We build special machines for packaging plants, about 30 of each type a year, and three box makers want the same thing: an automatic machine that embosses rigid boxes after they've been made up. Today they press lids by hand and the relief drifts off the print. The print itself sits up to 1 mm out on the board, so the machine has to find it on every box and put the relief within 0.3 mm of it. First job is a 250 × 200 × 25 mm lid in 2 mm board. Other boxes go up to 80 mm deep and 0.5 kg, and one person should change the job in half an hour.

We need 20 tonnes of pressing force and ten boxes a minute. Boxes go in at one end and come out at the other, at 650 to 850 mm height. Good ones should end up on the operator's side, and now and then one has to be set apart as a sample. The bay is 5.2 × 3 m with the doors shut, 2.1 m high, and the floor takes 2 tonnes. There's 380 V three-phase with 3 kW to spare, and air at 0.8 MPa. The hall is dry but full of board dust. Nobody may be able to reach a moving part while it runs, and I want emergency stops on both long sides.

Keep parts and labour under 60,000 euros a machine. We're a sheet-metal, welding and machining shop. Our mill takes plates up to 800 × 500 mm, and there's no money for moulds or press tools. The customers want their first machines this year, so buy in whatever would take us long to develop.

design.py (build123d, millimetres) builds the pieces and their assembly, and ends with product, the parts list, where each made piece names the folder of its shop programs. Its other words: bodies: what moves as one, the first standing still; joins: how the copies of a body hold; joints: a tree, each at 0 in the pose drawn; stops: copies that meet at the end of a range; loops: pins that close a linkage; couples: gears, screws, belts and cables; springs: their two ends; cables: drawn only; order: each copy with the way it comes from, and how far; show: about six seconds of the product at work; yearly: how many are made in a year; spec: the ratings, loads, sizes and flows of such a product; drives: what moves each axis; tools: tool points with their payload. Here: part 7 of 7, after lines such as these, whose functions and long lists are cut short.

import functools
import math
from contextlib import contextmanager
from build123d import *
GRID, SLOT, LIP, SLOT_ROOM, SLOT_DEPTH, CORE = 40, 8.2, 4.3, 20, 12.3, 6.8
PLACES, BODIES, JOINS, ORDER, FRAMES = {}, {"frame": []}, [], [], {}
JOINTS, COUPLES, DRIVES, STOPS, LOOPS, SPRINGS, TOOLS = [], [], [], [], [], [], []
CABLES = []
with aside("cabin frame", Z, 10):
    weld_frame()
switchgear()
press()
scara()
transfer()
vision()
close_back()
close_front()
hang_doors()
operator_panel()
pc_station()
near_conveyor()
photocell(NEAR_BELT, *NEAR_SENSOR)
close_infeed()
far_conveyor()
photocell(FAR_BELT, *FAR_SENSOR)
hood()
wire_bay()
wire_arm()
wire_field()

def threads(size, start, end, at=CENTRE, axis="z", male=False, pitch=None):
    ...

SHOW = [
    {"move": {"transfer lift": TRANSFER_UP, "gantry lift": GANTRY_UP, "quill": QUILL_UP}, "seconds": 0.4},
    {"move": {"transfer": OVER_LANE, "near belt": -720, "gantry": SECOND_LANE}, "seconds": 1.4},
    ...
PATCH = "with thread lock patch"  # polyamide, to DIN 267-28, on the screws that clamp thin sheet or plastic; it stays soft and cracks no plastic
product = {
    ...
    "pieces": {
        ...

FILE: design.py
        "Button screw M6x10": {"bought": f"ISO7380 M6x10 {PATCH}"},
        "Button screw M6x12": {"bought": f"ISO7380 M6x12 {PATCH}"},
        "Button screw M6x16": {"bought": "ISO7380 M6x16"},
        "Button screw M6x25": {"bought": "ISO7380 M6x25"},
        "Button screw M6x30": {"bought": "ISO7380 M6x30"},
        "Button screw M8x20": {"bought": f"ISO7380 M8x20 {PATCH}"},
        "Cap screw M3x6": {"bought": "ISO4762 M3x6"},
        "Cap screw M3x8": {"bought": "ISO4762 M3x8"},
        "Cap screw M4x8": {"bought": f"ISO4762 M4x8 {PATCH}"},
        "Cap screw M4x10": {"bought": f"ISO4762 M4x10 {PATCH}"},
        "Cap screw M4x12": {"bought": f"ISO4762 M4x12 {PATCH}"},
        "Cap screw M4x14": {"bought": "ISO4762 M4x14"},
        "Cap screw M4x20": {"bought": "ISO4762 M4x20"},
        "Cap screw M4x35": {"bought": "ISO4762 M4x35"},
        "Cap screw M5x10": {"bought": f"ISO4762 M5x10 {PATCH}"},
        "Cap screw M5x12": {"bought": "ISO4762 M5x12"},
        "Cap screw M5x14": {"bought": "ISO4762 M5x14"},
        "Cap screw M5x16": {"bought": f"ISO4762 M5x16 {PATCH}"},
        "Cap screw M5x18": {"bought": "ISO4762 M5x18"},
        "Cap screw M5x20": {"bought": "ISO4762 M5x20"},
        "Cap screw M5x25": {"bought": "ISO4762 M5x25"},
        "Cap screw M5x35": {"bought": "ISO4762 M5x35"},
        "Cap screw M6x10": {"bought": f"ISO4762 M6x10 {PATCH}"},
        "Cap screw M6x14": {"bought": f"ISO4762 M6x14 {PATCH}"},
        "Cap screw M6x16": {"bought": f"ISO4762 M6x16 {PATCH}"},
        "Cap screw M6x18": {"bought": "ISO4762 M6x18"},
        "Cap screw M6x20": {"bought": "ISO4762 M6x20"},
        "Cap screw M6x25": {"bought": "ISO4762 M6x25"},
        "Cap screw M6x35": {"bought": "ISO4762 M6x35"},
        "Cap screw M6x50": {"bought": "ISO4762 M6x50"},
        "Cap screw M6x70": {"bought": "ISO4762 M6x70"},
        "Cap screw M6x100": {"bought": "ISO4762 M6x100"},
        "Cap screw M8x16": {"bought": "ISO4762 M8x16"},
        "Cap screw M8x25": {"bought": f"ISO4762 M8x25 {PATCH}"},
        "Cap screw M8x30": {"bought": "ISO4762 M8x30"},
        "Cap screw M8x45": {"bought": "ISO4762 M8x45"},
        "Cap screw M8x55": {"bought": "ISO4762 M8x55"},
        "Cap screw M10x25": {"bought": f"ISO4762 M10x25 {PATCH}"},
        "Cap screw M20x60": {"bought": "ISO4762 M20x60"},
        "Cap screw M20x70": {"bought": "ISO4762 M20x70"},
        "Cap screw M20x100": {"bought": "ISO4762 M20x100"},
        "Countersunk screw M8x25": {"bought": "ISO10642 M8x25"},
        "Hammer nut M4": {"bought": "hammer nut M4 for slot 8", "finish": "zinc steel", "grams": 4, "threads": threads(4, -1.3, -LIP - 4)},
        "Hammer nut M6": {"bought": "hammer nut M6 for slot 8", "finish": "zinc steel", "grams": 4, "threads": threads(6, -1.3, -LIP - 4)},
        "Hexagon screw M6x45": {"bought": "ISO4017 M6x45"},
        "Lock nut M5": {"bought": "ISO7040 M5"},
        "Nut M8": {"bought": "ISO4032 M8"},
        "Nut M16": {"bought": "ISO4032 M16"},
        "Set screw M3x5": {"bought": "ISO4026 M3x5"},
        "Set screw M4x5": {"bought": "ISO4026 M4x5"},
        "Set screw M4x6": {"bought": "ISO4026 M4x6"},
        "Set screw M5x8": {"bought": "ISO4026 M5x8"},
        "Set screw M6x10": {"bought": "ISO4026 M6x10"},
        "Set screw M8x20": {"bought": "ISO4026 M8x20"},
    },
    "bodies": BODIES,
    "joins": JOINS,
    "joints": JOINTS,
    "stops": STOPS,
    "loops": LOOPS,
    "couples": COUPLES,
    "springs": SPRINGS,
    "drives": DRIVES,
    "tools": TOOLS,
    # Supply rails
    #   380 V three-phase with neutral and earth, 3 kW, 16 A: gland, inlet terminals, isolator, breaker, two contactors in series, terminal
    #     strip. Neutral and earth go from the inlet terminals straight to the strip.
    #   From the strip, each by its own breaker: arm controller (230 V, 1.5 kW, 10 A), two servo drives (230 V, 400 W, 8.5 A peak for a
    #     moment, 4 A), two belt inverters (380 V, 2.4 A peak, 4 A).
    #   24 V 10 A from the power supply, which has a 4 A breaker ahead of the contactors, through eight fuses: PLC and touch screen, safety
    #     relay with door locks and the transfer's lift, valve board, fan, the logic of both servo drives and of the arm controller, PC.
    #   Earth: from the terminal strip to studs on the frame, the partition, the rear panel, the near conveyor's end panel and both belt
    #     motors' plates; the other motors by a core of their own cable.
    #   Air at 0.8 MPa, by a 12 mm hose: air unit, valve island; a second regulator sets the force of the press. 14 boxes a minute at the
    #     full 25 t take about 600 L/min.
    # Drivers and inputs
    #   Shoulder, elbow, quill and roll motors, their encoders and the quill's brake: arm controller, by the orange and the violet cable
    #     to the two sockets in the base, and on through the conduit.
    #   Transfer and gantry motors and encoders: one servo drive each, by an orange and a violet cable; pulses from the PLC, which reads
    #     the absolute position from the drive at power-up.
    #   The transfer's lift, its encoder and its brake: its built-in driver, with orders from the PLC and motor supply from the safety relay.
    #   Belt motors: one inverter each, started by the PLC.
    #   Valve board, from PLC outputs: two press valves, shuttle valve, the ejectors of the arm, the former and both heads, and the
    #     gantry's lift valve. The heads' leads run through the energy chains.
    #   Camera, lights (from its I/O card), monitor, keyboard and mouse: the PC, which sends its offsets to the arm controller by Ethernet.
    #   Three emergency stops, the locking switches of four doors and the flap, and the tunnel's light curtain, which its own muting beams
    #     bridge for a box: two channels each into the safety relay. It takes the torque off the arm controller and both servo drives,
    #     drops both contactors, the transfer's lift and the dump valve, and lets the ram's fall lock close. Only the start button resets
    #     it; it unlocks the doors once the PLC reports standstill.
    #   The press valves and the lock valve get their supply from the safety relay, and only while the shuttle switch is made.
    "cables": CABLES,
    "order": ORDER,
    "show": SHOW,
    "spec": {"grams": 1700000, "volts": 380, "watts": 3000},
}
